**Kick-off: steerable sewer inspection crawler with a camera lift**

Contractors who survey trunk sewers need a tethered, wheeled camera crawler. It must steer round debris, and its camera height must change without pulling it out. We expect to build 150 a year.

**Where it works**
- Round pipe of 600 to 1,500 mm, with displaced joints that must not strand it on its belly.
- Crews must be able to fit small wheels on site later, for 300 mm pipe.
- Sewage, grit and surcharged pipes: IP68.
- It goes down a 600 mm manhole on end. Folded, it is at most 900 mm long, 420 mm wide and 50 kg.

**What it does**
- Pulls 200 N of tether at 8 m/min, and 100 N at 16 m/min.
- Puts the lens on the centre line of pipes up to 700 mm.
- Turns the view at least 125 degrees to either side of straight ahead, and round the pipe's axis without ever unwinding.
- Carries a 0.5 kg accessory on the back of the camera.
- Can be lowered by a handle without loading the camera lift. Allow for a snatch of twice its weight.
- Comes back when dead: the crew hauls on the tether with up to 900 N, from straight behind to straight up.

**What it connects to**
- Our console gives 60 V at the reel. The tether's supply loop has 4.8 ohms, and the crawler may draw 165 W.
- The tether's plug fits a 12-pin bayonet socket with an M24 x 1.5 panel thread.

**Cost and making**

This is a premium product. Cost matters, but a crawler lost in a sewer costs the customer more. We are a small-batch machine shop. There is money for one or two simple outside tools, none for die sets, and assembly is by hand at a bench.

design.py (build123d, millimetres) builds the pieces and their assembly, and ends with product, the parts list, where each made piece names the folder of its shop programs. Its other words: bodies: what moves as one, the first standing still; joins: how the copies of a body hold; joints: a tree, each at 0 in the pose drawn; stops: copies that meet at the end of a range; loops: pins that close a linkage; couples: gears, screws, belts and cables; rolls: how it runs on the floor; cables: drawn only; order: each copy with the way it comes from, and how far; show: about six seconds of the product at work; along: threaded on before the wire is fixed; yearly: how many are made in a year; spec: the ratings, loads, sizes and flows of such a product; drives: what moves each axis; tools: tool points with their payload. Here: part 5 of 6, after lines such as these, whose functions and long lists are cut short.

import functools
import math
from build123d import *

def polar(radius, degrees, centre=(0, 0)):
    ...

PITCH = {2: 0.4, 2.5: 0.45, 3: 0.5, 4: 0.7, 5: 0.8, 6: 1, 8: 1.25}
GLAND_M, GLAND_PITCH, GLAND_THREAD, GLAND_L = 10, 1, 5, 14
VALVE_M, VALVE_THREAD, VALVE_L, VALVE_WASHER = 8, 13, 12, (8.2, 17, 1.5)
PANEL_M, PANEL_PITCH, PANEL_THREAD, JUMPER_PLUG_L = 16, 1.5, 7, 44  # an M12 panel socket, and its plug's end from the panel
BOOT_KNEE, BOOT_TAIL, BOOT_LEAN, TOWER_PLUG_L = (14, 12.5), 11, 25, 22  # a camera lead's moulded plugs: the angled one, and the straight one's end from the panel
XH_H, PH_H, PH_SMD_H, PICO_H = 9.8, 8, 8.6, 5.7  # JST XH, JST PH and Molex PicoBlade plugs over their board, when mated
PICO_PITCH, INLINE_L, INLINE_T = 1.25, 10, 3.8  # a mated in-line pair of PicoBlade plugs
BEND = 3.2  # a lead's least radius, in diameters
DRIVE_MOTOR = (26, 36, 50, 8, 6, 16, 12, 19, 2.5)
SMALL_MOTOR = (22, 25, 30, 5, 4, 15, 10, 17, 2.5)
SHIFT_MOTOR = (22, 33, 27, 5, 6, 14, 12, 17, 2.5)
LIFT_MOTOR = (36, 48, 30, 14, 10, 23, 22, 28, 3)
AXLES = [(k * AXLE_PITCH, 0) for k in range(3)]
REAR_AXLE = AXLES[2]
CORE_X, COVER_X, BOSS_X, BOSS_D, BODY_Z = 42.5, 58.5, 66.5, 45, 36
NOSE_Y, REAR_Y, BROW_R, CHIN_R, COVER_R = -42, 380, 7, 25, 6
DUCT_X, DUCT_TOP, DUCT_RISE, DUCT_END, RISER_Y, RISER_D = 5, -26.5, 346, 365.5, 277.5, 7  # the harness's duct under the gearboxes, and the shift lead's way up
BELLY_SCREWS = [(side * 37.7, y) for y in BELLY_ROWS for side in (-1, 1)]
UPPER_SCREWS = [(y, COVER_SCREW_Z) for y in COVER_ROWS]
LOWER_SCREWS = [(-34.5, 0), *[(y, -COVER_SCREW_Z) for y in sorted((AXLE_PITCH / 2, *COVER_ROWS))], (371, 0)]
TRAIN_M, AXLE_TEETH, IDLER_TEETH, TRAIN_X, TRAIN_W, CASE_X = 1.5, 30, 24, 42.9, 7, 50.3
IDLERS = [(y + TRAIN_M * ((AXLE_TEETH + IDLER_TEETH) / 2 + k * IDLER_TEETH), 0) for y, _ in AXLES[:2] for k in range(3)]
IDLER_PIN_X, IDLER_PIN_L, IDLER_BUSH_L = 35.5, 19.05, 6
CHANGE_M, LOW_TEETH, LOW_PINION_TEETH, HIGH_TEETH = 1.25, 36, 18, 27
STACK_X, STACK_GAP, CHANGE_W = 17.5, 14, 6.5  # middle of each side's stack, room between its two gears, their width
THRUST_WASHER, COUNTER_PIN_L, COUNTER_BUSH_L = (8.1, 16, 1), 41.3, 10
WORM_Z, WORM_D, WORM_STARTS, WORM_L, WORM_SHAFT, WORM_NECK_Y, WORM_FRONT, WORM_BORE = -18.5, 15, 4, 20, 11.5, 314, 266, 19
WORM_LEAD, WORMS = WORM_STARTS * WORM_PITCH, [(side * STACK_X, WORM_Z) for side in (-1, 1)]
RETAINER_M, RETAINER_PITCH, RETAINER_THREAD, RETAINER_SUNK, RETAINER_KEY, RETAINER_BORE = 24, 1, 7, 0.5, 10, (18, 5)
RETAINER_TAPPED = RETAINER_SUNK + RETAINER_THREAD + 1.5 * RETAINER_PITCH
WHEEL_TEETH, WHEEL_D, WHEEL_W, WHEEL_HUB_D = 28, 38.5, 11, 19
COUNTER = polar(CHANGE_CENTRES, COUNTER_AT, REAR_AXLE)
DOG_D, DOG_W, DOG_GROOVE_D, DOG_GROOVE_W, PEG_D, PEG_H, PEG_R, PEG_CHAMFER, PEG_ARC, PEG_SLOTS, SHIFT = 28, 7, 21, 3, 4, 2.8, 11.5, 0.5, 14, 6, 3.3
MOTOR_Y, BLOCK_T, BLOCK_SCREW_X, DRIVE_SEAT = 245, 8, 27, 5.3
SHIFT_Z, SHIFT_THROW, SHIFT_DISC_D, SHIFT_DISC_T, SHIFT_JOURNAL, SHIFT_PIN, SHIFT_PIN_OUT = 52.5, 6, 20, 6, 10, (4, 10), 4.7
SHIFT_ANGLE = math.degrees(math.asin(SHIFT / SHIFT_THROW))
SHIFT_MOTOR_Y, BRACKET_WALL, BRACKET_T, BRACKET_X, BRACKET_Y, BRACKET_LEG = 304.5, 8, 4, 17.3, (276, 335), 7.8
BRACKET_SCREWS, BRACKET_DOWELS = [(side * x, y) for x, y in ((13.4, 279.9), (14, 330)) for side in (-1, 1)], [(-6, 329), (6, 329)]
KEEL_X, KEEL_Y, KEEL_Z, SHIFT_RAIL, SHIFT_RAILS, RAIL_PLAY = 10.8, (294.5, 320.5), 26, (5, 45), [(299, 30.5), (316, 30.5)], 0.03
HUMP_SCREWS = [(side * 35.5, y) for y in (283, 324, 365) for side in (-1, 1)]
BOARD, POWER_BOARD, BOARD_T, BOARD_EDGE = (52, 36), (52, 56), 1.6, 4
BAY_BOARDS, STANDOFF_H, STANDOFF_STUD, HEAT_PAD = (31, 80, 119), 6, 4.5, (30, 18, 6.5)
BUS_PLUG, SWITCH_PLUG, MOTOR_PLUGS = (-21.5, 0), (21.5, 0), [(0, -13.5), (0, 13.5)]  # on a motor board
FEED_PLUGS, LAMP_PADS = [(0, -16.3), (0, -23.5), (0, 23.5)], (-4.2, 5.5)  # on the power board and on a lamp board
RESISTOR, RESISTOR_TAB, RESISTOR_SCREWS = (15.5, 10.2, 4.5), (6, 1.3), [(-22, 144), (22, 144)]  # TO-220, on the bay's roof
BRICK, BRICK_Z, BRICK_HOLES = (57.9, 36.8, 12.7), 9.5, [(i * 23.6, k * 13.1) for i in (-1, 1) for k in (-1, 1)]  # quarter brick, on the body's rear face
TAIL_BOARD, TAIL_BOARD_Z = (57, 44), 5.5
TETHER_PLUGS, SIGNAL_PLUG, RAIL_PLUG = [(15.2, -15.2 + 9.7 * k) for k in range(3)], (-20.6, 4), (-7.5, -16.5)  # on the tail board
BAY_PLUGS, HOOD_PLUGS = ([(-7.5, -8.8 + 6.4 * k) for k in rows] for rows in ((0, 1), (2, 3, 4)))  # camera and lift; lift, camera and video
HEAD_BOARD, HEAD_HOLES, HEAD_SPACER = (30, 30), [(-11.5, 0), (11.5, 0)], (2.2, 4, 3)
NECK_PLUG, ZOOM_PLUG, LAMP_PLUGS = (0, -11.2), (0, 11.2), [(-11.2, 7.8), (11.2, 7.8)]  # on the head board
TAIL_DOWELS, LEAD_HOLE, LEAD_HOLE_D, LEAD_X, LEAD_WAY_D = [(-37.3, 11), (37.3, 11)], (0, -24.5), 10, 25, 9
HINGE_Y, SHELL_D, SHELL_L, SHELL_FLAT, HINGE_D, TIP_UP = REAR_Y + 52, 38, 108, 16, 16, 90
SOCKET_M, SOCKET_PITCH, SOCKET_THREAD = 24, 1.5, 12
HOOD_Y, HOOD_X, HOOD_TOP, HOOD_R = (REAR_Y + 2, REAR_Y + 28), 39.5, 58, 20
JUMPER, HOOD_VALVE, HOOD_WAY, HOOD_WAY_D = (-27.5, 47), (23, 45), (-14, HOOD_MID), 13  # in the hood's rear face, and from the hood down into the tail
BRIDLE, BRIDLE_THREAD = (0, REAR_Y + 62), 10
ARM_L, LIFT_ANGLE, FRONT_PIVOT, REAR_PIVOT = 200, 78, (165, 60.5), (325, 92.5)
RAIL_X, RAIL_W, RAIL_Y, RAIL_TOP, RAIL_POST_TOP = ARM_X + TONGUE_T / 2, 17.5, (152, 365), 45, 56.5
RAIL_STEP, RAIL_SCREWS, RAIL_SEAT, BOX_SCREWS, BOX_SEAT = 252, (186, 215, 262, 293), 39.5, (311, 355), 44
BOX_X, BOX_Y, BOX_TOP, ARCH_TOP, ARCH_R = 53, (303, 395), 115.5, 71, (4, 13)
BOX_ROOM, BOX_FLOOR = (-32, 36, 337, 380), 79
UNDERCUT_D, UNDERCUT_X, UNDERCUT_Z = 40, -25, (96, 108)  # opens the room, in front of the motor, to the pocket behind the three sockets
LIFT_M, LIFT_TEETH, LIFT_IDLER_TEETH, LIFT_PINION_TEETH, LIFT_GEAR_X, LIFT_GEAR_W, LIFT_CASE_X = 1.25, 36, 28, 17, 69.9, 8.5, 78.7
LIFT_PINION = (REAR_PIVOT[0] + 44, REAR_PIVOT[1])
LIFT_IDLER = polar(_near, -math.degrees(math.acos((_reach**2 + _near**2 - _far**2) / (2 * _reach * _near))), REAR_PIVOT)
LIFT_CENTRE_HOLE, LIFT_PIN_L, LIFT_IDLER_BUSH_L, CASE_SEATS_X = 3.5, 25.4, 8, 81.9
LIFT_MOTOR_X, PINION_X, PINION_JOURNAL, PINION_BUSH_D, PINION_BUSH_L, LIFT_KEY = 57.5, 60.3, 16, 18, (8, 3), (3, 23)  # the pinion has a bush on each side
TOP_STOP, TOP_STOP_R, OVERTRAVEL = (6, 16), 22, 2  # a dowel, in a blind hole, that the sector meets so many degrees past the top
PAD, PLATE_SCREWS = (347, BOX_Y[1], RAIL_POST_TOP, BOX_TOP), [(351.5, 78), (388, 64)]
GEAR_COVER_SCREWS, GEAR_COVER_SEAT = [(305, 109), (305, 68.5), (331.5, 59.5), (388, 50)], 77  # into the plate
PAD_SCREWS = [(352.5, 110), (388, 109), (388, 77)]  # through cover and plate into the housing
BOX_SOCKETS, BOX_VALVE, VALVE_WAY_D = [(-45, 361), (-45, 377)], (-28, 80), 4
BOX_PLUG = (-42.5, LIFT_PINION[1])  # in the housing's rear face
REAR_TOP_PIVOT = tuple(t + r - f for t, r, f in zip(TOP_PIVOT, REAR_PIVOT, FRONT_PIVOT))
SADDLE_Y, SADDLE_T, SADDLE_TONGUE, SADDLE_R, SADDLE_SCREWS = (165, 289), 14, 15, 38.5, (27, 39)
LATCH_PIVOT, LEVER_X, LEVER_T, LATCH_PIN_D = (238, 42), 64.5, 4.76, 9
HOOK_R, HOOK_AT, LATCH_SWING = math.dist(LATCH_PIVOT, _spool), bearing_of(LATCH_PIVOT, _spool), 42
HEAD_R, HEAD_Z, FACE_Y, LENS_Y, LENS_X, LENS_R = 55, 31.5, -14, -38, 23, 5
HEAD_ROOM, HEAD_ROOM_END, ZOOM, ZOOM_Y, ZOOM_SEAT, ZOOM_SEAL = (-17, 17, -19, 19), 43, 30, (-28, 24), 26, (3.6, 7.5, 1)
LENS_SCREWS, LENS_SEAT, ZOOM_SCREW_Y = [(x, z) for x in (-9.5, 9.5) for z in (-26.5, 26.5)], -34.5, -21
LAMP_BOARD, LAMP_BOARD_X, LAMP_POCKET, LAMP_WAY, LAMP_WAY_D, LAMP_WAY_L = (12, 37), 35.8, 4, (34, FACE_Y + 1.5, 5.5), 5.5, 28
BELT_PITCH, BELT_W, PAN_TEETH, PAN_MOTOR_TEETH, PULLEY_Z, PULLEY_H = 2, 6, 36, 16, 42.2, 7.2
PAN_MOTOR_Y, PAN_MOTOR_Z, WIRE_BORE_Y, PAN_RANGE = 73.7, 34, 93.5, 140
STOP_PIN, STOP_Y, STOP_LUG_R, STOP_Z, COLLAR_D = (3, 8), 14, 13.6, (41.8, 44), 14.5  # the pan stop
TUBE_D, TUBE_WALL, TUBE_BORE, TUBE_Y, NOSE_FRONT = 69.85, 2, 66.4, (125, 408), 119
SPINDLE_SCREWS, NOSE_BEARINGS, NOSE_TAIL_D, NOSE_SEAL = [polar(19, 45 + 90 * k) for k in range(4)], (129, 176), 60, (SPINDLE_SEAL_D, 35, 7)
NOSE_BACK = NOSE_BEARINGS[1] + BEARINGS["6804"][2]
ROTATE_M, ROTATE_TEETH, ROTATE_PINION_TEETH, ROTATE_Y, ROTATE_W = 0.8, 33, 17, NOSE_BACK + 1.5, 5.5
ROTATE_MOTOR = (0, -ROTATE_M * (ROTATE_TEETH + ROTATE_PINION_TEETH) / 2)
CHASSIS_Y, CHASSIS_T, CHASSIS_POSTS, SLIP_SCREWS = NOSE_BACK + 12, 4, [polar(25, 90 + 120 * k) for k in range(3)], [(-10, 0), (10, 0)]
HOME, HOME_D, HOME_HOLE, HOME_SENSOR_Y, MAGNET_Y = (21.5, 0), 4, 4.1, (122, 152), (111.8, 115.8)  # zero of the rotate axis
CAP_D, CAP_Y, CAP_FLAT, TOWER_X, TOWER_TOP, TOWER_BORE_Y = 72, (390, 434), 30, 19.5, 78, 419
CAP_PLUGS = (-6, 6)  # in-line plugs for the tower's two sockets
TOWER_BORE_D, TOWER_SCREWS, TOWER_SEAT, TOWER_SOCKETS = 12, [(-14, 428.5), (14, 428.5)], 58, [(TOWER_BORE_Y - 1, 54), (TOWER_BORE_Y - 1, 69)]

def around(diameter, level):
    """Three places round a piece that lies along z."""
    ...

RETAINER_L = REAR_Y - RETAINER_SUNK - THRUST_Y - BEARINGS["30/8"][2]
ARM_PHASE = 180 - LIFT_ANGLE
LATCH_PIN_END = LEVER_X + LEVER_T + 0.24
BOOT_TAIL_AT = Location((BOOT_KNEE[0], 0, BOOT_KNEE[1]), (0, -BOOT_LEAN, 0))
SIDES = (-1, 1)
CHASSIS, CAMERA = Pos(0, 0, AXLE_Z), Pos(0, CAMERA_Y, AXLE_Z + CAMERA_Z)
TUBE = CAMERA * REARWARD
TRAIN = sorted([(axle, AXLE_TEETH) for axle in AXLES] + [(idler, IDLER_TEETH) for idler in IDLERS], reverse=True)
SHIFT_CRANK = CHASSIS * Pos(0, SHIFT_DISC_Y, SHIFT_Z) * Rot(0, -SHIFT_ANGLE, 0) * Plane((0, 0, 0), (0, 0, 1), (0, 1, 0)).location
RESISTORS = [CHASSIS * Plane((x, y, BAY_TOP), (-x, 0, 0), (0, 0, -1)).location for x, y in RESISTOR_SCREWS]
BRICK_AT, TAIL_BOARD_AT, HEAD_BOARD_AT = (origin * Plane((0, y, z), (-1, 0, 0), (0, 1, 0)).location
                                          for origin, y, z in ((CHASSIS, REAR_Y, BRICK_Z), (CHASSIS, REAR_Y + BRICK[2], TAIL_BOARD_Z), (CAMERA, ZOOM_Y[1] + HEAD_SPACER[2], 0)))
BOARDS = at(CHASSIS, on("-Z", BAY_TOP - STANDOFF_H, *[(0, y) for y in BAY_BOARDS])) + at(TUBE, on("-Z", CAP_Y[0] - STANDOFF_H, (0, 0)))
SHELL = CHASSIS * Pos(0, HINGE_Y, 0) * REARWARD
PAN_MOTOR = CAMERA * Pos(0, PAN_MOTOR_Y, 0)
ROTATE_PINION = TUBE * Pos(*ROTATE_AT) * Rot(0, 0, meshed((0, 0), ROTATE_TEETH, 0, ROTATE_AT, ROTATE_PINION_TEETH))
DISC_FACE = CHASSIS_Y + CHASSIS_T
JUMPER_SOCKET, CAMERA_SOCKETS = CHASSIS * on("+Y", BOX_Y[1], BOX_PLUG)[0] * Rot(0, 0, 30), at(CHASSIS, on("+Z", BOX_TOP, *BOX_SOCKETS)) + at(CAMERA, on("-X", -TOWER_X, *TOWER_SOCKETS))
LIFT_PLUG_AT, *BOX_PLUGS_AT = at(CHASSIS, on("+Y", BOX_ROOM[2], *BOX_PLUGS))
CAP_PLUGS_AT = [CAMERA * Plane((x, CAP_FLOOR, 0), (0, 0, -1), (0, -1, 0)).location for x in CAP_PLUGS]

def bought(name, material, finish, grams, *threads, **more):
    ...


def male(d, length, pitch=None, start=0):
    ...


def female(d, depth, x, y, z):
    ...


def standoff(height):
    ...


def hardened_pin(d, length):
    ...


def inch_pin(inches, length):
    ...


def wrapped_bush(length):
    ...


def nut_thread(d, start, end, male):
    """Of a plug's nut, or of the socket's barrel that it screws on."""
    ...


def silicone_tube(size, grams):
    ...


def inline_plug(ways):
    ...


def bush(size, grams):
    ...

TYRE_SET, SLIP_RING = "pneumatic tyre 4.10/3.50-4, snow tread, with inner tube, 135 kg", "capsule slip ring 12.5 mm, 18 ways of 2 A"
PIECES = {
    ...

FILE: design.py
    "Lift idler pin": inch_pin("1", LIFT_PIN_L),
    "Top stop": hardened_pin(*TOP_STOP),
    "Stop pin": hardened_pin(*STOP_PIN),
    "Crank pin": hardened_pin(*SHIFT_PIN),
    "Shift rail": hardened_pin(*SHIFT_RAIL),
    "Foot pin": bought("grooved pin 8 x 16, grooved for a third of its length, A2", "stainless steel 304", "stainless steel", 6.3),
    "Zoom seal": bought("bonded seal M3, 3.6 x 7.5 x 1, nitrile", "stainless steel 316", "stainless steel", 0.2),
    "Lead sleeve": silicone_tube("8 x 10", 0.6),
    "Hinge sleeve": silicone_tube("7 x 9", 0.5),
    "Sensor sleeve": silicone_tube("7 x 9", 0.3),
    "Rotor sleeve": silicone_tube("5 x 10", 0.4),
    "Heat pad": bought("self-adhesive thermal gap pad 30 x 18 x 6.5, 3 W/m K", "silicone", "light blue rubber", 10),
    "Converter": bought("isolated DC/DC converter, quarter brick with baseplate, 36 to 75 V in, 24 V 200 W out, 93 %", "aluminium and epoxy", "black plastic", 70),
    "Brake resistor": bought("power resistor TO-220 with insulated tab, 22 ohm 50 W, with lead", "copper and epoxy", "black plastic", 2),
    "Lift plug": inline_plug(10),
    "Feed plug": inline_plug(8),
    "Signal plug": inline_plug(4),
    "Head board spacer": bought("round spacer 2.2 x 4 x 3", "PA6", "white plastic", 0.1),
    "Home sensor": bought("Hall switch in a 4 x 30 barrel, 5 V, with lead", "brass", "nickel", 2),
    "Pan sensor": bought("Hall switch in a 4 x 7 barrel, 5 V, with lead", "brass", "nickel", 0.6),
    "Latch washer": bought("large washer ISO 7093 M5, A2", "stainless steel 304", "stainless steel", 1.5),
    "Axle seal": bought("rotary shaft seal 22 x 32 x 6, type DC, two opposed lips with stainless springs, nbr", "rubber", "black rubber", 6),
    "Spindle seal": bought("rotary shaft seal 25 x 35 x 7, type DC, two opposed lips with stainless springs, nbr", "rubber", "black rubber", 9),
    "Idler bush": wrapped_bush(IDLER_BUSH_L),
    "Lift idler bush": wrapped_bush(LIFT_IDLER_BUSH_L),
    "Counter bush": wrapped_bush(COUNTER_BUSH_L),
    **{name: bought(f"plain bush 16 x 18 x {length}, plastic", "filled pa6 with solid lubricant", "dark grey plastic", round(0.07 * length, 1)) for name, length in zip(("Pinion bush", "Cover bush"), PINION_BUSH_L)},
    "Foot bush": bought("plain bush 8 x 10 x 6, plastic", "filled pa6 with solid lubricant", "dark grey plastic", 0.3),
    "Pivot bush": bush("10 x 12 x 4, flange 15", 0.3),
    "Lift shaft bush": bush("17 x 19 x 9, flange 25", 1),
    "Stub circlip": bought("shaft circlip DIN 471 10 x 1, groove 9.6 x 1.1", "spring steel", "blackened spring steel", 0.34, flexible=True),
    "Spindle circlip": bought("shaft circlip DIN 471 16 x 1, groove 15.2 x 1.1", "spring steel", "blackened spring steel", 0.7, flexible=True),
    "Board standoff": standoff(STANDOFF_H),
    "Disc standoff": standoff(CHASSIS_Y - NOSE_BACK),
    "Cable gland": bought("brass cable gland M10 x 1 with O-ring, cable 4 to 6 mm, IP68", "brass", "black", 9, male(GLAND_M, GLAND_THREAD, GLAND_PITCH)),
    "Test valve": bought("pressure test valve M8 x 1 with cap", "brass", "nickel", 7, male(VALVE_M, VALVE_THREAD, 1)),
    "Valve washer": bought("sealing washer 8.2 x 17 x 1.5", "PA6", "black plastic", 0.3),
    "Jumper socket": bought("panel socket M12 A, 17 pins of 1.5 A, M16 x 1.5 with O-ring, IP68", "brass", "nickel", 18, male(PANEL_M, PANEL_THREAD, PANEL_PITCH), nut_thread(12, 12, 4, True)),
    "Jumper plug": bought("moulded plug M12 A, 17 pins of 1.5 A, IP68", "brass and TPU", "black plastic", 18, nut_thread(12, 4, 12, False)),
    "Camera socket": bought("panel socket M8 A, 8 pins of 1.5 A, M10 x 1 with O-ring, IP68", "brass", "black", 7, male(GLAND_M, GLAND_THREAD, GLAND_PITCH), nut_thread(8, 8.5, 3.5, True)),
    "Camera plug": bought("moulded angled plug M8 A, 8 pins of 1.5 A, IP68", "brass and TPU", "black plastic", 7, nut_thread(8, 3.5, 8.5, False)),
    "Tower plug": bought("straight plug M8 A, 8 pins of 1.5 A, IP68, on its cable", "brass", "nickel", 7, nut_thread(8, 3.5, 8.5, False)),
    "Tether socket": bought("bayonet bulkhead socket M24 x 1.5, keyed, 12 pins of 13 A, IP68", "stainless steel 316", "stainless steel", 85, male(SOCKET_M, SOCKET_THREAD, SOCKET_PITCH)),
    "Tow bridle": bought("swaged rope terminal M8 with eye, 4 mm rope", "stainless steel 316", "stainless steel", 28, male(8, BRIDLE_THREAD)),
    "Wire loop": bought("wire rope 4.8 mm, 7 x 19, with two swaged stops", "stainless steel wire rope", "stainless steel", 28),
    "Band clamp": bought("worm-drive hose clamp 60 to 80 mm, band 12.7", "stainless steel 304", "stainless steel", 28),
    "Slip ring stator": bought(SLIP_RING, "ABS", "black plastic", 8),
    "Slip ring rotor": bought(SLIP_RING, "ABS", "black plastic", 3),
    "Motor pulley": bought("hubless timing pulley GT2, 16 teeth, 6 mm belt, D bore 4", "aluminium 6061", "aluminium", 1.5),
    "Pan pulley": bought("hubless timing pulley GT2, 36 teeth, 6 mm belt, plain bore 8", "aluminium 6061", "aluminium", 7),
    "Pan belt": bought("timing belt round-tooth 2 mm, 6 wide, endless, 200 long, 100 teeth", "rubber", "black rubber", 1.5, flexible=True),
    "Clutch spring": bought("disc spring DIN 2093 B, 12.5 x 6.2 x 0.5, 293 N", "spring steel 51CrV4", "phosphated, dark grey", 0.4, flexible=True),
    "Zoom block": bought("block camera, 10x zoom, serial control, composite video, 7.5 V 2 W", "plastic and glass", "black plastic", 75, female(3, 5, 0, ZOOM_SCREW_Y, ZOOM / 2),
                         *[{"male": False, "d": 2, "pitch": PITCH[2], "from": [x, ZOOM_Y[1], z], "to": [x, ZOOM_Y[1] - 4.5, z]} for x, z in HEAD_HOLES]),
    "Window": bought("sapphire window 29.6 x 3", "glass", "clear", 8),
    "Lamp optic": bought("LED collimator 20.8 mm with holder", "polycarbonate", "clear", 1.5),
}
PIECES["Worm retainer"]["threads"] = [{"male": True, "d": RETAINER_M, "pitch": RETAINER_PITCH, "from": [0, 0, RETAINER_L - RETAINER_THREAD], "to": [0, 0, RETAINER_L]}]
PIECES["Body"]["threads"] = [{"male": False, "d": RETAINER_M, "pitch": RETAINER_PITCH, "from": [x, REAR_Y, z], "to": [x, REAR_Y - RETAINER_TAPPED, z]} for x, z in WORMS]


def some(name, *numbers):
    return [f"{name}-{n}" for n in numbers]


def every(name, count):
    return some(name, *range(1, count + 1))


def one(*names):
    return [name + "-1" for name in names]


def rings(bearing, *numbers):
    return some(f"{bearing} bearing outer ring", *numbers) + some(f"{bearing} bearing inner ring", *numbers)


def point(origin, *coordinates):
    return [round(v, 3) for v in (origin * Pos(*coordinates)).position]


def hinge(name, parent, origin, place, axis, **more):
    """A joint that moves the body of the same name."""
    return {"name": name, "type": "hinge", "on": parent, "moves": name, "at": point(origin, *place), "axis": axis, **more}


def gears(follows, drive, ratio, *between):
    return {"follows": follows, "drive": drive, "ratio": ratio, "between": list(between)}


def put(copies, way=None, travel=40, **more):
    return {"put": copies, **({"from": way, "travel": travel} if way else {}), **more}


def group(name, *steps):
    return {"group": name, "steps": list(steps)}


def pressed(first, second, how="press"):
    return [[a, b, how] for a, b in zip(first, second * len(first) if len(second) == 1 else second)]


X, Y, Z, NEG_X, NEG_Y, NEG_Z = [1, 0, 0], [0, 1, 0], [0, 0, 1], [-1, 0, 0], [0, -1, 0], [0, 0, -1]
HANDS = [(1, "left", NEG_X, X), (2, "right", X, NEG_X)]  # number, name, outward, inward
COVER_SCREW_COUNT = len(UPPER_SCREWS + LOWER_SCREWS)


def of_side(name, n, count):
    return some(name, *range((n - 1) * count + 1, n * count + 1))


BODIES, JOINS, JOINTS, COUPLES = {"frame": one("Body")}, [], [], []
for _n, _hand, _, _ in HANDS:
    _side, _cover = SIDES[_n - 1], _hand.capitalize() + " cover-1"
    _axles = of_side("Axle", _n, 2) + some("Drive axle", _n)
    _names = [f"{_hand} front axle", f"{_hand} middle axle", f"{_hand} drive"]
    _members = dict(zip(AXLES, zip(_names, _axles)))
    for _k, (_name, _axle) in enumerate(zip(_names, _axles)):
        _i, _w = 3 * _n - 2 + _k, 2 * _n - 1 + _k // 2
        _wheel = some("Middle hub", _n) + some("Middle tread", _n) if _k == 1 else [f"Wheel spacer-{_w}", f"Tyre-{_w}", f"Inner tube-{_w}", *some("Rim half", _w, _w + 4), *[c for name in ("Rim bolt", "Clamp bolt", "Clamp nut") for c in of_side(name, _w, 4)]]
        BODIES[_name] = [_axle, f"Wheel washer-{_i}", f"Wheel screw-{_i}", *_wheel]
        JOINTS.append(hinge(_name, "frame", CHASSIS, (_side * TRAIN_X, *AXLES[_k]), X))
        JOINS += [[f"Inner needle bearing-{_i}", f"Gearbox plate-{_n}" if _k == 2 else "Body-1", "press"], *pressed([f"Outer needle bearing-{_i}", f"Axle seal-{_i}"], [_cover])]
    for _k, _centre in enumerate(IDLERS, 1):
        _i, _name = 6 * _n - 6 + _k, f"{_hand} idler {_k}"
        _members[_centre] = (_name, f"Idler-{_i}")
        BODIES[_name] = [f"Idler-{_i}", f"Idler bush-{_i}"]
        JOINTS.append(hinge(_name, "frame", CHASSIS, (_side * TRAIN_X, *_centre), X))
        JOINS += [[f"Idler bush-{_i}", f"Idler-{_i}", "press"], [f"Idler pin-{_i}", "Body-1", "press"]]
    for (_driver, _teeth), (_driven, _other) in zip(TRAIN, TRAIN[1:]):
        COUPLES.append(gears(_members[_driven][0], _members[_driver][0], -_teeth / _other, _members[_driven][1], _members[_driver][1]))
    _drive, _counter, _x = f"{_hand} drive", f"{_hand} countershaft", _side * STACK_X
    BODIES[_drive] += [f"{name}-{_n}" for name in ("Pilot bush", "Snap ring", "Stub washer", "Stub circlip")]
    BODIES[f"{_hand} low gear"] = some("Low gear", _n)
    BODIES[_counter] = [f"Low pinion-{_n}", f"Worm wheel-{_n}", f"High pinion-{_n}", *some("Counter bush", _n, _n + 2)]
    BODIES[f"{_hand} worm"] = [f"{name}-{_n}" for name in ("Worm", "Coupling", "Drive motor shaft", "Worm bearing inner ring", "Worm washer", "Worm screw")] + some("Coupling screw", _n, _n + 2)
    BODIES[f"{_hand} high gear"], BODIES[f"{_hand} dog"] = some("High gear", _n), some("Dog sleeve", _n)
    JOINTS += [hinge(_counter, "frame", CHASSIS, (_x, *COUNTER), X), hinge(f"{_hand} worm", "frame", CHASSIS, (_x, COUNTER[0], WORM_Z), Y),
               hinge(f"{_hand} low gear", "frame", CHASSIS, (_x + STACK_GAP / 2, *REAR_AXLE), X), hinge(f"{_hand} high gear", _drive, CHASSIS, (_x - STACK_GAP / 2, *REAR_AXLE), X),
               {**hinge(f"{_hand} dog", _drive, CHASSIS, (_x + SHIFT, *REAR_AXLE), NEG_X), "type": "slide", "range": [0, 2 * SHIFT]}]
    # The dogs also have a middle place (freewheel) and a far one (high gear, twice as fast); the ratios are those of low gear, as drawn
    COUPLES += [gears(f"{_hand} low gear", _drive, 1, f"Low gear-{_n}", f"Dog sleeve-{_n}"), gears(f"{_hand} dog", "yoke", 1, f"Dog sleeve-{_n}", "Shift yoke-1"),
                gears(_counter, f"{_hand} low gear", -LOW_TEETH / LOW_PINION_TEETH, f"Low pinion-{_n}", f"Low gear-{_n}"),
                gears(f"{_hand} worm", _counter, -WHEEL_TEETH / WORM_STARTS, f"Worm-{_n}", f"Worm wheel-{_n}"),
                gears(f"{_hand} high gear", _counter, LOW_PINION_TEETH / LOW_TEETH - 1, f"High gear-{_n}", f"High pinion-{_n}")]
    JOINS += pressed(some("Counter bush", _n, _n + 2), some("Low pinion", _n)) + [[f"Middle tread-{_n}", f"Middle hub-{_n}", "overmould"]]

BODIES.update({
    "shift": one("Shift crank", "Crank pin", "Shift motor shaft", "Crank screw"),
    "yoke": one("Shift yoke"),
    "connector": one("Connector shell", "Tether socket", "Socket seal"),
    "lift": one("Lift shaft", "Lift gear", "Neck seal") + every("Lift shaft seal", 2) + every("Rear arm", 2) + every("Arm screw", 2) + some("Pivot bush", 5, 6, 7, 8),
    "lift idler": one("Lift idler", "Lift idler bush"),
    "lift pinion": one("Lift pinion", "Lift motor shaft"),
    **{f"{hand} front arm": [f"Front arm-{n}", f"Foot bush-{n}", *of_side("Pivot bush", n, 2)] for n, hand, _, _ in HANDS},
    "carrier": one("Left cheek", "Right cheek", "Camera tube", "Tube nose", "Rear cap", "Cable tower", "Tower seal", "Spindle seal", "Motor disc", "Rotate motor", "Slip ring stator", "Home sensor", "Sensor sleeve")
    + [c for name in ("Saddle", "Band clamp", "Latch pin", "Latch washer", "Latch screw", "Tube seal", "Tower screw", "Spindle bearing outer ring", "Rotate motor screw", "Slip ring screw") for c in every(name, 2)]
    + every("Saddle screw", 8) + every("Pivot sleeve", 4) + every("Pivot screw", 4) + every("Tube screw", 6) + every("Disc standoff", 3) + every("Disc screw", 3)
    + some("Camera socket", 3, 4) + every("Tower plug", 2) + some("Feed plug", 2) + some("Signal plug", 2)
    + some("Motor board", 3) + of_side("Board standoff", 4, 4) + of_side("Board screw", 4, 4),
    "latch": one("Left lever", "Right lever", "Handle bar", "Rope plate", "Wire loop") + every("Lever screw", 4) + every("Rope plate washer", 2) + every("Rope plate screw", 2),
    "rotate pinion": one("Rotate pinion", "Rotate motor shaft", "Pinion screw"),
    "rotate": one("Fork", "Spindle", "Flange seal", "Rotate gear", "Spindle circlip", "Slip ring rotor", "Rotor sleeve", "Home magnet", "Pan motor", "Pan belt", "Stop pin", "Pan sensor", "Bearing spacer")
    + every("Spindle screw", 4) + every("Guard screw", 12) + some("Test valve", 2) + some("Valve seal", 2) + some("Feed plug", 3) + some("Signal plug", 3)
    + [c for name in ("Spindle bearing inner ring", "Guard", "Guard seal", "Pan bearing outer ring", "Pan motor screw") for c in every(name, 2)],
    "pan pulley": one("Motor pulley", "Pan motor shaft"),
    "pan": one("Head", "Lens block", "Lens seal", "Window", "Zoom block", "Zoom seal", "Zoom screw", "Upper trunnion", "Lower trunnion", "Pan pulley", "Clutch spring", "Clutch washer", "Clutch screw", "Pan magnet", "Head board")
    + [c for name in ("Pan bearing inner ring", "Trunnion screw", "Trunnion seal", "Trunnion foot seal", "Lamp board", "Lamp board screw", "Lamp gasket", "Lamp bezel", "Head board spacer", "Head board screw") for c in every(name, 2)]
    + every("Lens screw", 4) + every("Lamp optic", 4) + every("Bezel screw", 6),
})
JOINS += [
    *pressed(every("Liner", 2), one("Body"), "glue"), *pressed(every("Tail dowel", 2) + every("Bracket dowel", 2) + every("Worm needle bearing", 2), one("Body")), *pressed(every("Counter pin", 2), every("Gearbox plate", 2)),
    *pressed(every("Worm bearing inner ring", 2), every("Worm", 2)), *pressed(one("Crank pin"), one("Shift crank")), *pressed(every("Shift rail", 2), one("Shift bracket")),
    *pressed(every("Foot pin", 2), every("Rail", 2)), *pressed(every("Foot bush", 2), every("Front arm", 2)),
    *pressed(every("Pivot bush", 8), [arm for arm in every("Front arm", 2) + every("Rear arm", 2) for _ in SIDES]),
    *pressed(every("Lift shaft bush", 2), one("Lift housing")), *pressed(one("Neck bush", "Lift idler pin", "Top stop", "Pinion bush"), one("Gear plate")),
    *pressed(one("Lift idler bush", "Cover bush"), one("Lift idler", "Gear cover")),
    *pressed(every("Latch pin", 2), one("Left cheek", "Right cheek")),  # home to the collar, wet with retaining compound against galling
    *pressed(every("Band clamp", 2), one("Camera tube"), "clamp"), *pressed(every("Band clamp", 2), every("Saddle", 2), "clamp"),
    *pressed(every("Spindle bearing outer ring", 2) + one("Spindle seal"), one("Tube nose")), *pressed(every("Spindle bearing inner ring", 2), one("Spindle")),
    *pressed(every("Pan bearing outer ring", 2), one("Fork")), *pressed(every("Pan bearing inner ring", 2), one("Lower trunnion", "Upper trunnion")),
    *pressed(one("Stop pin", "Lead sleeve", "Sensor sleeve"), one("Fork", "Body", "Motor disc")), *pressed(every("Hinge sleeve", 2), one("Tail housing")), *pressed(one("Slip ring rotor", "Spindle"), one("Rotor sleeve")),
    *pressed(one("Motor pulley", "Heat pad"), one("Pan motor shaft", "Body"), "glue"),  # retaining compound, and the pad's own adhesive
    *pressed(one("Window", "Home sensor", "Home magnet", "Pan sensor", "Pan magnet"), one("Lens block", "Tube nose", "Spindle", "Fork", "Head"), "glue"),  # epoxy; round the window and the optics it is also the seal
    *pressed(one("Lift plug"), one("Lift housing"), "glue"), *[join for name in ("Feed plug", "Signal plug") for join in pressed(every(name, 3), one("Lift housing", "Rear cap", "Fork"), "glue")],
    *pressed(one("Converter"), one("Tail board"), "solder"),
    *pressed(every("Lamp optic", 4), some("Lamp bezel", 1, 1, 2, 2), "glue"),
]
JOINTS += [
    hinge("shift", "frame", SHIFT_CRANK, (0, 0, 0), Y, range=[0, 2 * SHIFT_ANGLE]),
    {**hinge("yoke", "frame", CHASSIS, (SHIFT, *SHIFT_RAILS[0]), NEG_X), "type": "slide", "range": [0, 2 * SHIFT]},
    hinge("connector", "frame", SHELL, (0, 0, 0), X, range=[0, TIP_UP], holds_by="load"),  # the tether tips it up
    hinge("lift", "frame", CHASSIS, (0, *REAR_PIVOT), X, range=[0, LIFT_ANGLE]),
    hinge("lift idler", "frame", CHASSIS, (LIFT_GEAR_X, *LIFT_IDLER), X),
    hinge("lift pinion", "frame", CHASSIS, (LIFT_GEAR_X, *LIFT_PINION), X),
    *[hinge(f"{hand} front arm", "frame", CHASSIS, (out[0] * RAIL_X, *FRONT_PIVOT), X) for _, hand, out, _ in HANDS],
    hinge("carrier", "lift", CAMERA, (0, *REAR_TOP_PIVOT), X),
    hinge("latch", "carrier", CAMERA, (0, *LATCH_PIVOT), NEG_X, range=[0, LATCH_SWING], after={"lift": LIFT_ANGLE}, holds_by="hand"),
    hinge("rotate", "carrier", CAMERA, (0, NOSE_BEARINGS[0], 0), Y),
    hinge("rotate pinion", "carrier", ROTATE_PINION, (0, 0, ROTATE_Y), Y),
    hinge("pan", "rotate", CAMERA, (0, 0, 0), Z, range=[-PAN_RANGE, PAN_RANGE]),
    hinge("pan pulley", "rotate", PAN_MOTOR, (0, 0, PULLEY_Z), Z),
]

COUPLES += [
    gears("lift idler", "lift", -LIFT_TEETH / LIFT_IDLER_TEETH, "Lift idler-1", "Lift gear-1"),
    gears("lift pinion", "lift idler", -LIFT_IDLER_TEETH / LIFT_PINION_TEETH, "Lift pinion-1", "Lift idler-1"),
    gears("rotate pinion", "rotate", -ROTATE_TEETH / ROTATE_PINION_TEETH, "Rotate pinion-1", "Rotate gear-1"),
    {"follows": "pan pulley", "drive": "pan", "between": one("Motor pulley", "Pan pulley"), "belt": "Pan belt-1"},
]


def board_steps(numbers, boards, way):
    return [put([c for n in numbers for c in of_side("Board standoff", n, 4)], way), put(boards, way), put([c for n in numbers for c in of_side("Board screw", n, 4)], way)]


def way_of(axis):
    return [round(v, 4) for v in axis.direction]


def radial_screws(first):
    return [put(some("Tube screw", first + k), way_of((TUBE * place).z_axis), 15) for k, place in enumerate(around(TUBE_D, 0))]


def gearbox_order():
    """Each gearbox is built on its plate, one part after the other from the inner end, and packed with grease."""
    steps = [put(one("Body"))]
    for n, hand, out, inward in HANDS:
        (outer_gear, inner_gear), (outer_washer, inner_washer) = ((pair[::-1], pair)[n - 1] for pair in (("Low gear", "High gear"), (n + 2, n)))
        steps += [put(some("Inner needle bearing", 3 * n - 2, 3 * n - 1), out, 15), put(of_side("Idler pin", n, 6), out, 15), put(of_side("Axle", n, 2), out, 20),
                  group(f"{hand} cluster", put(some("Low pinion", n)), put(some("Counter bush", n), NEG_X, 15), put(some("Counter bush", n + 2), X, 15), put(some("Worm wheel", n), NEG_X), put(some("High pinion", n), NEG_X)),
                  group(f"{hand} gearbox", put(some("Gearbox plate", n)), put(some("Inner needle bearing", 3 * n), out, 15), put(some("Counter pin", n), out, 50), put(some("Drive axle", n), out, 50),
                        *[put(some(name, k), inward, 35) for name, k in ((outer_gear, n), ("Snap ring", n), ("Dog sleeve", n), ("Thrust washer", outer_washer))], put([f"@{hand} cluster"], inward, 35),
                        *[put(some(name, k), inward, 15) for name, k in (("Pilot bush", n), (inner_gear, n), ("Stub washer", n), ("Stub circlip", n), ("Thrust washer", inner_washer))]),
                  put([f"@{hand} gearbox"], out, 50), put(some("Worm needle bearing", n), NEG_Y, 15)]
    return steps + [
        group("drive motors", put(one("Motor block")), put(every("Drive motor", 2) + every("Drive motor shaft", 2), NEG_Y), put(every("Drive motor screw", 4), Y, 20),
              put(every("Coupling", 2), Y, 20), put(some("Coupling screw", 1, 2), NEG_Z, 10)),
        put(["@drive motors"], NEG_Z), put(every("Block screw", 2), NEG_Z),
        *[step for n, hand, _, _ in HANDS for step in (
            group(f"{hand} worm shaft", put(some("Worm", n)), put(rings("Worm", n), Y, 15), put(some("Worm washer", n), Y, 10), put(some("Worm screw", n), Y, 15)),
            put([f"@{hand} worm shaft"], Y, 120, lead=WORM_LEAD, at=point(CHASSIS, WORMS[n - 1][0], COUNTER[0], WORM_Z)))],
        put(every("Worm retainer", 2), Y, 20), put(some("Coupling screw", 3, 4), NEG_Z, 20),
    ]


def chassis_order():
    steps = []
    for n, hand, out, inward in HANDS:
        for k in range(6 * n - 5, 6 * n + 1):
            steps += [group(f"idler {k}", put(some("Idler", k)), put(some("Idler bush", k), out, 12)), put([f"@idler {k}"], out)]
        steps += [group(f"{hand} side", put(one(f"{hand.capitalize()} cover")), put(of_side("Outer needle bearing", n, 3), inward, 25), put(of_side("Axle seal", n, 3), out, 15), put(some("Cover seal", n), inward, 10)),
                  put([f"@{hand} side"], out, 50), put(of_side("Cover screw", n, COVER_SCREW_COUNT), out, 30),
                  put(some("Latch post", n), out, 15), put(of_side("Post screw", n, 2), out), put(some("Latch spool", n), out, 15), put(some("Spool screw", n), out, 25)]
    return steps + [
        put(every("Grease plug", 2), NEG_Y, 15),
        group("crank", put(one("Shift crank")), put(one("Crank pin"), NEG_Y, 10)),
        group("shifter", put(one("Shift bracket")), put(one("Shift motor", "Shift motor shaft"), Y), put(every("Shift motor screw", 2), NEG_Y, 15), put(["@crank"], NEG_Y, 15),
              put(one("Crank screw"), way_of(SHIFT_CRANK.x_axis), 12), put(one("Shift yoke"), NEG_Z, 20), put(every("Shift rail", 2), X, 50)),
        put(every("Bracket dowel", 2), Z, 10), put(["@shifter"], Z, 70), put(every("Bracket screw", len(BRACKET_SCREWS)), Z),
        put(one("Shift cover seal"), Z), put(one("Shift cover"), Z), put(every("Shift cover screw", len(HUMP_SCREWS)), Z),
        put(one("Heat pad") + every("Brake resistor", 2), NEG_Z), put(every("Resistor screw", 2), NEG_Z), *board_steps((1, 2, 3), one("Power board") + every("Motor board", 2), NEG_Z),
        put(every("Tail dowel", 2), Y, 15), put(one("Lead sleeve"), Y, 20),  # the bay's leads are plugged in, and their small plugs pushed through to the rear, before the sleeve
        put(one("Belly seal"), NEG_Z, 15), put(one("Belly plate"), NEG_Z, 15), put(every("Belly screw", len(BELLY_SCREWS)), NEG_Z, 15),
        group("inlet", put(one("Tail board")), put(one("Converter"), NEG_Y, 10)), put(["@inlet"], Y, 20), put(every("Converter screw", len(BRICK_HOLES)), Y, 30),
        group("hood", put(one("Tail hood")), put(one("Cable gland"), Y, 10), put(some("Valve seal", 3), Y, 10), put(some("Test valve", 3), Y, 20)),
        group("socket", put(one("Connector shell")), put(one("Socket seal"), Y, 10), put(one("Tether socket"), Y, 20)),
        *[group(f"{hand} hinge pin", put(some("Hinge pin", n)), put(some("Outer hinge seal", n) + of_side("Hinge seal", n, 2), inward)) for n, hand, _, inward in HANDS],
        group("tail", put(one("Tail housing")), put(["@socket"], Z, 60), *[step for n, hand, out, _ in HANDS for step in (put([f"@{hand} hinge pin"], out), put(of_side("Hinge screw", n, 2), out, 15))],
              put(every("Hinge sleeve", 2), NEG_Y, 50), put(one("Tail seal"), NEG_Y, 10), put(one("Tow bridle"), NEG_Z, 15),
              put(one("Hood seal"), Z), put(["@hood"], Z), put(every("Hood screw", 2), Z)),
        put(["@tail"], Y, 30), put(every("Tail screw", 4), Y, 90),  # the tether's and the jumper's leads are plugged on the tail board as the tail goes on
        put(every("Liner", 2), Z, 50),
    ]


def lift_order():
    arms = [group(f"{hand} {end} link", put(some(f"{end.capitalize()} arm", n)), put(some("Pivot bush", first + 2 * n - 2), inward, 10), put(some("Pivot bush", first + 2 * n - 1), out, 10),
                  *([put(some("Foot bush", n), out, 15)] if end == "front" else [])) for end, first in (("front", 1), ("rear", 5)) for n, hand, out, inward in HANDS]
    heel = [0, *[-round(v, 4) for v in polar(1, ARM_PHASE)]]
    return arms + [
        group("cross shaft", put(one("Lift shaft")), put(one("Lift shaft seal"), NEG_X), put(some("Lift shaft seal", 2), X)),
        group("lift drive", put(one("Gear plate")), put(one("Neck bush"), NEG_X, 10), put(one("Lift idler pin", "Top stop", "Pinion bush"), X, 20), put(one("Lift motor", "Lift motor shaft"), NEG_X, 30),
              put(every("Lift motor screw", 4), X, 20), put(one("Motor gasket"), NEG_X, 110)),
        group("gear lid", put(one("Gear cover")), put(one("Cover bush"), NEG_X, 15)),
        group("lift idler gear", put(one("Lift idler")), put(one("Lift idler bush"), X, 12)),
        group("lift unit", put(one("Lift housing")), put(one("Jumper socket"), Y, 15), put(every("Camera socket", 2), Z, 10), put(["@cross shaft"], X, 130),
              *[put(some("Lift shaft bush", n), out) for n, _, out, _ in HANDS],
              *[put([f"@{hand} rear link"], out) for _, hand, out, _ in HANDS], put(every("Arm screw", 2), heel, 20), put(one("Neck seal"), X, 15),
              put(["@lift drive"], X, 110), put(every("Gear plate screw", len(PLATE_SCREWS)), X, 20), put(one("Lift gear", "Lift pinion"), X, 25), put(["@lift idler gear"], X, 15),
              put(one("Cover gasket"), X, 20), put(["@gear lid"], X, 20), put(every("Gear cover screw", len(GEAR_COVER_SCREWS)) + every("Pad screw", len(PAD_SCREWS)), X, 30),
              put(every("Rail", 2), NEG_Z), put(every("Housing screw", 4), NEG_Z),
              *[step for n, hand, out, _ in HANDS for step in (put([f"@{hand} front link"], Z), put(some("Foot pin", n), out, 20))],
              put(one("Valve seal"), NEG_Y, 10), put(one("Valve tab"), NEG_Y, 10), put(one("Valve washer"), NEG_Y, 10), put(one("Test valve"), NEG_Y, 20),
              *[put(one(name), Z, 40) for name in ("Lift plug", "Feed plug", "Signal plug")], put(one("Lid seal"), Z, 10), put(one("Lift lid"), Z, 20), put(every("Lid screw", 4), Z, 20)),
        put(["@lift unit"], Z, 60), *[put(of_side("Rail screw", n, len(RAIL_SCREWS)), Z, 30) for n, _, _, _ in HANDS], put(one("Jumper plug"), Y, 12),
    ]


def camera_order():
    ends = [(1, "Lower", NEG_Z, Z), (2, "Upper", Z, NEG_Z)]
    return [
        group("lens", put(one("Lens block")), put(one("Window"), Y, 25), put(one("Zoom block"), Y, 25), put(one("Zoom seal"), Z, 10), put(one("Zoom screw"), Z, 25),
              put(every("Head board spacer", 2), Y, 10), put(one("Head board"), Y, 10), put(every("Head board screw", 2), Y, 15)),
        *[group(f"bezel {n}", put(some("Lamp bezel", n)), put(of_side("Lamp optic", n, 2), Y, 10), put(some("Lamp gasket", n), Y, 10)) for n in (1, 2)],
        *[group(f"trunnion {n}", put(one(f"{end} trunnion")), put(rings("Pan", n), inward, 30), put(some("Trunnion seal", n) + some("Trunnion foot seal", n), inward, 20)) for n, end, _, inward in ends],
        group("nose", put(one("Tube nose")), put(rings("Spindle", 1), NEG_Y, 20), put(one("Bearing spacer"), Y, 55), put(rings("Spindle", 2), Y, 15), put(one("Spindle seal"), NEG_Y, 15), put(one("Tube seal"), Y, 15),
              put(one("Home sensor"), Y, 70), put(every("Disc standoff", 3), Y, 10)),
        group("hollow shaft", put(one("Spindle")), put(one("Home magnet"), NEG_Y, 10)),
        group("rotate drive", put(one("Motor disc")), put(one("Rotate motor", "Rotate motor shaft"), Y, 20), put(every("Rotate motor screw", 2), NEG_Y, 15), put(one("Rotate pinion"), NEG_Y, 15),
              put(one("Pinion screw"), way_of(ROTATE_PINION.x_axis), 8), put(one("Slip ring stator", "Slip ring rotor"), Y, 20), put(every("Slip ring screw", 2), Y, 30),
              put(one("Rotor sleeve"), NEG_Y, 15), put(one("Sensor sleeve"), Y, 15)),
        group("tower", put(one("Cable tower")), put(one("Tower seal"), NEG_Z, 10), put(some("Camera socket", 3, 4), NEG_X, 10)),
        group("cap", put(one("Rear cap")), put(["@tower"], Z, 15), put(every("Tower screw", 2), Z, 60), put(some("Tube seal", 2), NEG_Y, 15),
              put(some("Feed plug", 2) + some("Signal plug", 2), NEG_Y, 10), *board_steps((4,), some("Motor board", 3), NEG_Y)),
        group("pan drive", put(one("Motor pulley", "Pan pulley")), put(one("Pan belt"), in_place="wound")),  # an endless belt, looped over both pulleys
        group("ball", put(one("Head")), put(one("Pan magnet"), NEG_Z, 10)),
        group("camera", put(one("Fork")), put(one("Stop pin", "Pan sensor"), NEG_Z, 15), put(one("Pan motor", "Pan motor shaft"), NEG_Z, 100), put(every("Pan motor screw", 2), Z, 20), put(["@ball"], NEG_Y, 90),
              *[put([f"@trunnion {n}"], out) for n, _, out, _ in ends], put(every("Trunnion screw", 2), NEG_Y, 15),
              put(["@pan drive"], Z, 15), put(one("Clutch spring"), Z, 10), put(one("Clutch washer"), Z, 10), put(one("Clutch screw"), Z, 15),
              put(every("Lamp board", 2), NEG_Y, 15), put(every("Lamp board screw", 2), NEG_Y, 15), put(one("Lens seal"), NEG_Y, 15), put(["@lens"], NEG_Y, 50), put(every("Lens screw", 4), NEG_Y, 35),
              *[put([f"@bezel {n}"], NEG_Y, 30) for n in (1, 2)], put(every("Bezel screw", 6), NEG_Y, 20),
              put(some("Valve seal", 2), NEG_X, 10), put(some("Test valve", 2), NEG_X, 20), put(one("Flange seal"), Y, 15), put(["@hollow shaft"], Y, 15), put(every("Spindle screw", 4), Y, 20),
              put(["@nose"], Y, 85), put(one("Rotate gear"), Y, 20), put(one("Spindle circlip"), Y, 10), put(["@rotate drive"], Y, 20), put(every("Disc screw", 3), Y, 70),
              put(some("Feed plug", 3) + some("Signal plug", 3), NEG_Z, 15),  # the slip ring's leads meet the head's here, before the guards go on
              *[step for n, _, out, _ in ends for step in (put(some("Guard seal", n), out, 15), put(some("Guard", n), out, 25), put(of_side("Guard screw", n, 6), out, 20))],
              put(one("Camera tube"), Y, 150), *radial_screws(1), put(every("Band clamp", 2), Y, 250), put(["@cap"], Y, 40), *radial_screws(4)),
        group("handle", put(one("Handle bar")), put(one("Rope plate"), NEG_Y, 10), put(one("Wire loop"), in_place="threaded"),  # sprung sideways into the plate's slots
              put(every("Rope plate washer", 2), NEG_Y, 10), put(every("Rope plate screw", 2), NEG_Y, 20),
              put(one("Left lever"), NEG_X, 10), put(of_side("Lever screw", 1, 2), NEG_X, 15)),
        *[group(f"{hand} cheek", put(one(f"{hand.capitalize()} cheek")), put(some("Latch pin", n), out, 15)) for n, hand, out, _ in HANDS],
        group("camera carrier", put(["@camera"]), *[put(some("Saddle", n), path=[[0, way * SADDLE_TONGUE, 0], [0, 0, 40]]) for n, way in enumerate(SIDES, 1)],
              *[step for n, hand, out, _ in HANDS for step in (put([f"@{hand} cheek"], out, 15), put(of_side("Saddle screw", n, 4), out, 20))]),
        put(["@camera carrier"], Z, 60),
        *[put(some(name, n, n + 2), out, 30) for name in ("Pivot sleeve", "Pivot screw") for n, _, out, _ in HANDS],
        put(["@handle"], path=[[LEVER_X - LATCH_PIN_END - 1, 0, 0], [0, 0, 60]]), put(some("Latch washer", 1), NEG_X, 10), put(some("Latch screw", 1), NEG_X),
        put(one("Right lever"), X, 10), put(of_side("Lever screw", 2, 2), X, 15), put(some("Latch washer", 2), X, 10), put(some("Latch screw", 2), X),
        put(every("Camera plug", 2), Z, 10), put(every("Tower plug", 2), NEG_X, 10),
    ]


def wheel_order():
    """A rim's halves are clamped by bolts of their own before its tyre is inflated; the spacer then covers their nuts, so the four hexagon bolts hold no pressure.

    Wheel and spacer go on and off as a unit, by the centre screw."""
    steps = []
    for n, hand, out, inward in HANDS:
        steps += [group(f"{hand} middle wheel", put(some("Middle hub", n)), put(some("Middle tread", n), inward, 20)), put([f"@{hand} middle wheel"], out, 20)]
        for w in (2 * n - 1, 2 * n):
            steps += [group(f"tyre {w}", put([f"Tyre-{w}", f"Inner tube-{w}"]), put(some("Rim half", w), inward, 50), put(some("Rim half", w + 4), out, 50),
                            put(of_side("Clamp bolt", w, 4), out, 50), put(of_side("Clamp nut", w, 4), inward, 50)),
                      group(f"wheel {w}", put(some("Wheel spacer", w)), put([f"@tyre {w}"], out, 60), put(of_side("Rim bolt", w, 4), out, 70)), put([f"@wheel {w}"], out, 20)]
        steps += [put(of_side("Wheel washer", n, 3), out, 110), put(of_side("Wheel screw", n, 3), out, 120)]
    return steps


def run(body, origin, *points):
    return [(body, Vector(point(origin, *p))) for p in points]


def inside(*points):
    return run("frame", CHASSIS, *points)


def cable(d, stops, finish):
    return {"d": d, "finish": finish, "through": [[body, *[[round(v, 3) for v in vector] for vector in (place, way)]] for body, place, way in stops]}


def lead(d, *runs, colour="black"):
    """Laid straight from corner to corner of its runs, and bent round each; d is a flat lead's thickness."""
    corners = [corner for part in runs for corner in part]
    ways = [(b - a).normalized() for (_, a), (_, b) in zip(corners, corners[1:])]
    stops = [(*corners[0], ways[0])]
    for (body, corner), before, after in zip(corners[1:], ways, ways[1:]):
        angle = before.get_angle(after)
        slope, inward, steps = math.tan(math.radians(angle / 2)), before.cross(after).cross(before).normalized(), math.ceil(angle / 20)
        radius = d * max(BEND, 1 / slope)
        for c, s in (polar(1, angle * k / steps) for k in range(steps + 1)):
            stops.append((body, corner + (before * (s - slope) + inward * (1 - c)) * radius, before * c + inward * s))
    return cable(d, stops + [(*corners[-1], ways[-1])], f"{colour} rubber")


def plug(body, board, place, high, out):
    """From the top of a plug on a board to the lead's first corner."""
    return run(body, board, (*place, BOARD_T + high), (*place, BOARD_T + high + out))


def bay_plug(board, place, out=7, high=XH_H):
    return plug("frame", BOARDS[board], place, high, out)


def tail_plug(place, out=6.6, high=PICO_H):
    return plug("frame", TAIL_BOARD_AT, place, high, out)


def tube_plug(place, high=XH_H):
    return plug("carrier", BOARDS[3], place, high, 7)


def inline(body, place, end, out=5):
    """From one end of an in-line plug to the lead's first corner."""
    return run(body, place, *[(end * (INLINE_L / 2 + reach), 0, INLINE_T / 2) for reach in (0, out)])


def from_tether(side, high):
    """From the socket through the shell and a hinge pin."""
    return run("connector", SHELL, (2 * side, -high, SHELL_L - SOCKET_THREAD), (2 * side, -high, 0)) + inside((side * LEAD_X, HINGE_Y, high))


def to_tail(lane, x, z):
    """Between the drive motors, along the duct, and through the lead hole at x and z from its middle."""
    z += LEAD_HOLE[1]
    return inside((lane, DRIVE_END - 1, -26), (lane, DRIVE_END + 25, -29.5), (lane, DUCT_RISE + 1, -29.5), (x, DUCT_END - 5, z), (x, REAR_Y + 5, z))


def to_hood(k, x):
    """One of the tail jumper's three bundles, from the tail board through the hood to the gland."""
    z, end = TAIL_BOARD_Z + HOOD_PLUGS[k][1], JUMPER[1] + 1.6 * (k - 1)
    return lead(1.4, tail_plug(HOOD_PLUGS[k]), inside((x + 3, 406.6, 13 + 2.2 * k + z / 10), (x, 398.5, 22 + k), (x + 1, 398, BODY_Z), (x, 393, end - 2), (JUMPER[0] + 1, 393, end), (JUMPER[0] + 1, HOOD_Y[1] - GLAND_THREAD + 1, end)))


def from_jumper_socket(k, place):
    """Behind the lift motor and through the undercut to an in-line plug."""
    start, high = BOX_PLUG[1] + 2 * (k - 1), UNDERCUT_Z[0] + 1.2 + 1.8 * k
    return lead(1.4, inside((BOX_PLUG[0], BOX_Y[1] - PANEL_THREAD, start), (BOX_PLUG[0], 380, start), (-41.5, 358, high), (-39, 348, high), (-29, 341, high)), inline("frame", place, -1, 3)[::-1])


def round_to(place, *start):
    """In front of the lift motor, and back into the far end of an in-line plug."""
    x, _, z = (CHASSIS.inverse() * place).position
    return lead(1.4, inside(*start, (x + INLINE_L, BOX_ROOM[2] + 11.2, z)), inline("frame", place, 1)[::-1])


def jumper(k, *loop):
    """One of the camera's two black leads, in a slack loop from its plug on the lift housing to its plug on the tower."""
    boot, tower = CAMERA_SOCKETS[k] * BOOT_TAIL_AT, CAMERA_SOCKETS[k + 2]
    stops = run("frame", boot, (0, 0, BOOT_TAIL)) + run("lift", Pos(), *loop) + run("carrier", tower, (0, 0, TOWER_PLUG_L))
    ways = [boot.z_axis.direction, *[(b - a).normalized() for (_, a), (_, b) in zip(stops, stops[2:])], -tower.z_axis.direction]
    return cable(5.5, [(*stop, way) for stop, way in zip(stops, ways)], "black rubber")


def from_tower(k):
    (y, z), lane = TOWER_SOCKETS[k], 4 * k - 2
    return lead(2, run("carrier", CAMERA, (GLAND_THREAD - TOWER_X, y, z), (lane, y, z), (lane, TOWER_BORE_Y, 20)), inline("carrier", CAP_PLUGS_AT[k], -1)[::-1])


def from_cap(k):
    """Out of the cap, and under the motor board."""
    return inline("carrier", CAP_PLUGS_AT[k], 1, 7) + run("carrier", CAMERA, (CAP_PLUGS[k], CAP_Y[0], -18), (CAP_PLUGS[k], CAP_Y[0] - STANDOFF_H, -20.5))


def from_slip_ring(lane, level, *onward):
    """Through the spindle and down the fork into the lower guard."""
    return run("rotate", CAMERA, (lane, DISC_FACE - 12, 0), (lane, WIRE_BORE_Y, 0), (lane, WIRE_BORE_Y, level), *onward)


def to_lamp(side):
    lane, z = side * (HEAD_ROOM[1] - 0.75), side * LAMP_WAY[2]
    return lead(1.1, plug("pan", HEAD_BOARD_AT, LAMP_PLUGS[side < 0], PICO_H, 3.7),
                run("pan", CAMERA, (lane, 38, z - 4.5 * side), (lane, 5.3, z), (side * (LAMP_BOARD_X + LAMP_PADS[0]), FACE_Y + LAMP_POCKET, side * LAMP_PADS[1])))


# Supply and controls. The console and the tether are left out. The console gives a steady 60 V, limited to 6 A; its latching stop button cuts that feed, and every
# board stops its motors when commands fail.
#   60 V at the reel; at the crawler, down the tether's 4.8 ohms, 59 V at rest and 41 V at the peak of 3.9 A: three pairs of 0.33 mm2, left hinge pin, tail board, 5 A fuse
#   24 V, 6.5 A peak: the isolated converter (36 to 75 V in) holds it whatever the load does; two flat leads of four cores of 0.2 mm2 to the power board
#   Fuses on the power board: drives 4 A (2.9 A rated, 4.2 A peak), lift and shifter 2 A, camera with its converter 1.5 A, 7.5 V output 1.5 A
#   Hauled back, or overrun downhill, the drive motors feed their own rail behind an ideal diode. A chopper that lives on that rail holds it under 26.7 V with two 22 ohm
#     resistors on the brass body: 65 W, where slipping tyres can give 34 W
#   Feeds to the bay's motor boards: flat, seven cores of 0.33 mm2, with 24 V and ground doubled
#   7.5 V, 1 A: step-down converter on the power board, camera feed, slip ring, head board, zoom block (0.3 A) and two lamp boards (0.35 A each)
#   5 V, 0.05 A: a regulator on each motor board, for its controller, its RS-485 transceiver, its two encoders and two home sensors; one on the head board for the video
#   RS-485: a tether pair and a ground core, which carries no load as the converter is isolated; right hinge pin, tail board, and on with each feed
#   Video: the head board drives it onto a balanced pair, which has two slip ring ways and then runs screened through the camera's second lead, the tail jumper,
#     the tail board and the tether. It shares no conductor with any load
#   Zoom, focus and iris: the zoom block's serial line, from motor board 3 by two slip ring ways and the head board
#   Tail jumper, 17 pins: lift motor and encoder 6, brake 2, camera feed 6 (ground doubled), video pair and screen 3
#   Camera leads, 8 pins each: the feed has 24 V, 7.5 V, RS-485 and two grounds on pins 1 to 6; the video has its pair on 7 and 8 and its screen on 6, so swapped leads do no harm
#   Slip ring, 17 of 18 ways: pan motor and encoder 6, pan sensor 3, head board 8
#   Motor board 1: shift motor and encoder (0.3 A peak) by the riser; lift motor, encoder (1 A peak) and brake (switched output) by the tail jumper
#   Motor board 2: both drive motors and their encoders (1.45 A rated, 2.1 A peak), by two short leads; its heat goes through a pad into the body
#   Motor board 3, in the camera: rotate motor, encoder and home sensor; pan motor and encoder (0.3 A peak each), pan sensor and lamps (switched output), by the slip ring
#   Each bridge limits at 3 A; the controller holds the motors to their peak by pulse width and speed
#   Plugs part the harness at the tail board, under the lift lid, in the rear cap, under the lower guard and at the head board; each passes the ways of its lead
#   To shift, the crank presses on at a held current while the two drives creep at different speeds, until both dogs have found their slots
#   The wheels have no brake, so that a dead crawler can be hauled back: the motors hold a grade while they have power, the tether and its reel when they have none
#   Zeros: the rotate axis and the pan by their sensors (the pan anew each time it passes straight ahead), the lift folded into the cradle, the shifter against its stop
DRIVE_END, SMALL_L, SHIFT_SOCKET_Y = MOTOR_Y - sum(DRIVE_MOTOR[1:4]), sum(SMALL_MOTOR[1:4]), SHIFT_MOTOR_Y + sum(SHIFT_MOTOR[1:3]) + SHIFT_MOTOR[3] / 2
LIFT_SOCKET = (LIFT_MOTOR_X - sum(LIFT_MOTOR[1:3]) - LIFT_MOTOR[3] / 2, LIFT_PINION[0] - LIFT_MOTOR[0] / 2 + 1, LIFT_PINION[1])
JUMPER_END, SLIP_END = BOX_Y[1] + JUMPER_PLUG_L, DISC_FACE + 24
CABLES = [
    *[lead(1.4, from_tether(-1, high), inside((-LEAD_X, 407.5, high)), tail_plug(place, 4.6, PH_SMD_H)[::-1], colour="red") for place, high in zip(TETHER_PLUGS, (-1.6, 0, 1.6))],
    lead(2, from_tether(1, 0), inside((LEAD_X, 409, 0)), tail_plug(SIGNAL_PLUG, 6)[::-1], colour="blue"),
    *[lead(1.4, bay_plug(0, (SWITCH_PLUG[0], side * 4), 5.4, PH_H), inside((15 - side, 50, -26), (15 - side, 135, -26)), to_tail(2.9 - 0.8 * side, 1.8 - 0.8 * side, -1.3 - 0.6 * side),
           inside((-RAIL_PLUG[0] - 4 * side, 407.5, -26)), tail_plug((RAIL_PLUG[0] + 4 * side, RAIL_PLUG[1]), 4.6, PH_SMD_H)[::-1], colour=colour) for side, colour in zip(SIDES, ("black", "red"))],
    *[lead(1.4, bay_plug(0, FEED_PLUGS[board - 1], 4.6), bay_plug(board, BUS_PLUG, 4.6)[::-1], colour="red") for board in (1, 2)],
    *[lead(1.4, run("frame", place, *[(RESISTOR[0] - RESISTOR_TAB[0] / 2 + reach, 0, RESISTOR[2] / 2) for reach in (0, 5)]),
           inside((4.5 * side, 144, -18 - side), (-27.5 - side, 140, -18 - side), (-27.5 - side, 50, -27)), bay_plug(0, (BUS_PLUG[0], 2.5 * side), 4.6)[::-1]) for side, place in zip(SIDES, RESISTORS)],
    *[lead(2.5, bay_plug(2, place, 8.5), inside((side * 14, DRIVE_END - ahead, -30), (side * 14, DRIVE_END, WORM_Z - 10))) for side, place, ahead in zip(SIDES, MOTOR_PLUGS[::-1], (26, 8))],
    lead(2, bay_plug(1, MOTOR_PLUGS[1]), inside((-5, 80, -29), (-7, 100, -25), (-7, 138, -25), (0, DRIVE_END + 4, -22.5), (0, MOTOR_Y - 10, -25), (0, RISER_Y, -25), (0, RISER_Y, SHIFT_Z), (21, RISER_Y + 1, SHIFT_Z),
                                                (21, SHIFT_SOCKET_Y, SHIFT_Z), (SHIFT_MOTOR[0] / 2 - 1, SHIFT_SOCKET_Y, SHIFT_Z))),
    lead(2, bay_plug(1, MOTOR_PLUGS[0]), inside((5, 104, -29), (5, 135, -26)), to_tail(-3.7, -2.5, 0.6), inside((-4, 406.6, -23), (-4, 406.6, -7)), tail_plug(BAY_PLUGS[1])[::-1]),
    lead(1.4, bay_plug(1, SWITCH_PLUG, 8, PH_H), inside((8, 104, -28.6), (8, 135, -26)), to_tail(-1.8, -1, -1.9), inside((-7, 406.6, -26), (-7, 406.6, -5)), tail_plug((BAY_PLUGS[1][0] + 5, BAY_PLUGS[1][1]))[::-1]),
    lead(2, bay_plug(0, FEED_PLUGS[2], 8.6), inside((11, 40, -31), (11, 110, -31), (11, 135, -26)), to_tail(0.1, 0.3, 1.8), inside((-0.5, 406.6, -23), (-0.5, 406.6, -12)), tail_plug(BAY_PLUGS[0])[::-1], colour="red"),
    *[to_hood(k, x) for k, x in enumerate((-19, -17, -15))],
    lead(5.5, inside((JUMPER[0], HOOD_Y[1] + 2, JUMPER[1]), *[(x, JUMPER_END + 22, z) for x, z in (JUMPER, BOX_PLUG)], (BOX_PLUG[0], JUMPER_END, BOX_PLUG[1]))),
    *[from_jumper_socket(k, place) for k, place in enumerate((LIFT_PLUG_AT, *BOX_PLUGS_AT))],
    round_to(LIFT_PLUG_AT, LIFT_SOCKET, (LIFT_SOCKET[0], LIFT_SOCKET[1] - 5, LIFT_SOCKET[2])),
    *[round_to(place, (x, y, BOX_TOP - GLAND_THREAD), (x, y, high), (-37, 351.5, high), (-28, 348.2, high)) for place, (x, y), high in zip(BOX_PLUGS_AT, BOX_SOCKETS, (103, 105))],
    jumper(0, (-69, 365, 292), (-87, 371, 308), (-101, 377, 332), (-106, 383, 360), (-102, 388, 387), (-90, 392, 406), (-72, 395, 417)),
    jumper(1, (-50, 379, 289), (-67, 383, 314), (-89, 389, 347), (-97.5, 394, 372), (-97, 398, 397), (-88, 400, 418), (-70, 398, 431)),
    from_tower(0), from_tower(1),
    lead(2, from_cap(0), run("carrier", CAMERA, (CAP_PLUGS[0], 365.6, -20.5)), tube_plug(BUS_PLUG)[::-1], colour="red"),
    lead(2, from_cap(1), run("carrier", CAMERA, (CAP_PLUGS[1], 360, -20.5), (3, SLIP_END + 50, 2), (3, SLIP_END, 2)), colour="blue"),
    lead(2, tube_plug(MOTOR_PLUGS[0]), run("carrier", CAMERA, (0, 300, ROTATE_MOTOR[1]), (0, DISC_FACE + SMALL_L, ROTATE_MOTOR[1]))),
    lead(2, tube_plug(MOTOR_PLUGS[1]), run("carrier", CAMERA, (-2, SLIP_END + 50, 2), (-2, SLIP_END, 2))),
    lead(1.4, tube_plug((SWITCH_PLUG[0], -3.5), PH_H), run("carrier", CAMERA, (0, SLIP_END + 30, -2), (0, SLIP_END, -2))),
    lead(1.4, tube_plug((SWITCH_PLUG[0], 3.5), PH_H), run("carrier", CAMERA, (HOME[0], SLIP_END, 0), (HOME[0], HOME_SENSOR_Y[1], 0))),
    lead(2, from_slip_ring(0, -47.5, (0, PAN_MOTOR_Y, -47.5), (0, PAN_MOTOR_Y, PAN_MOTOR_Z - SMALL_L))),
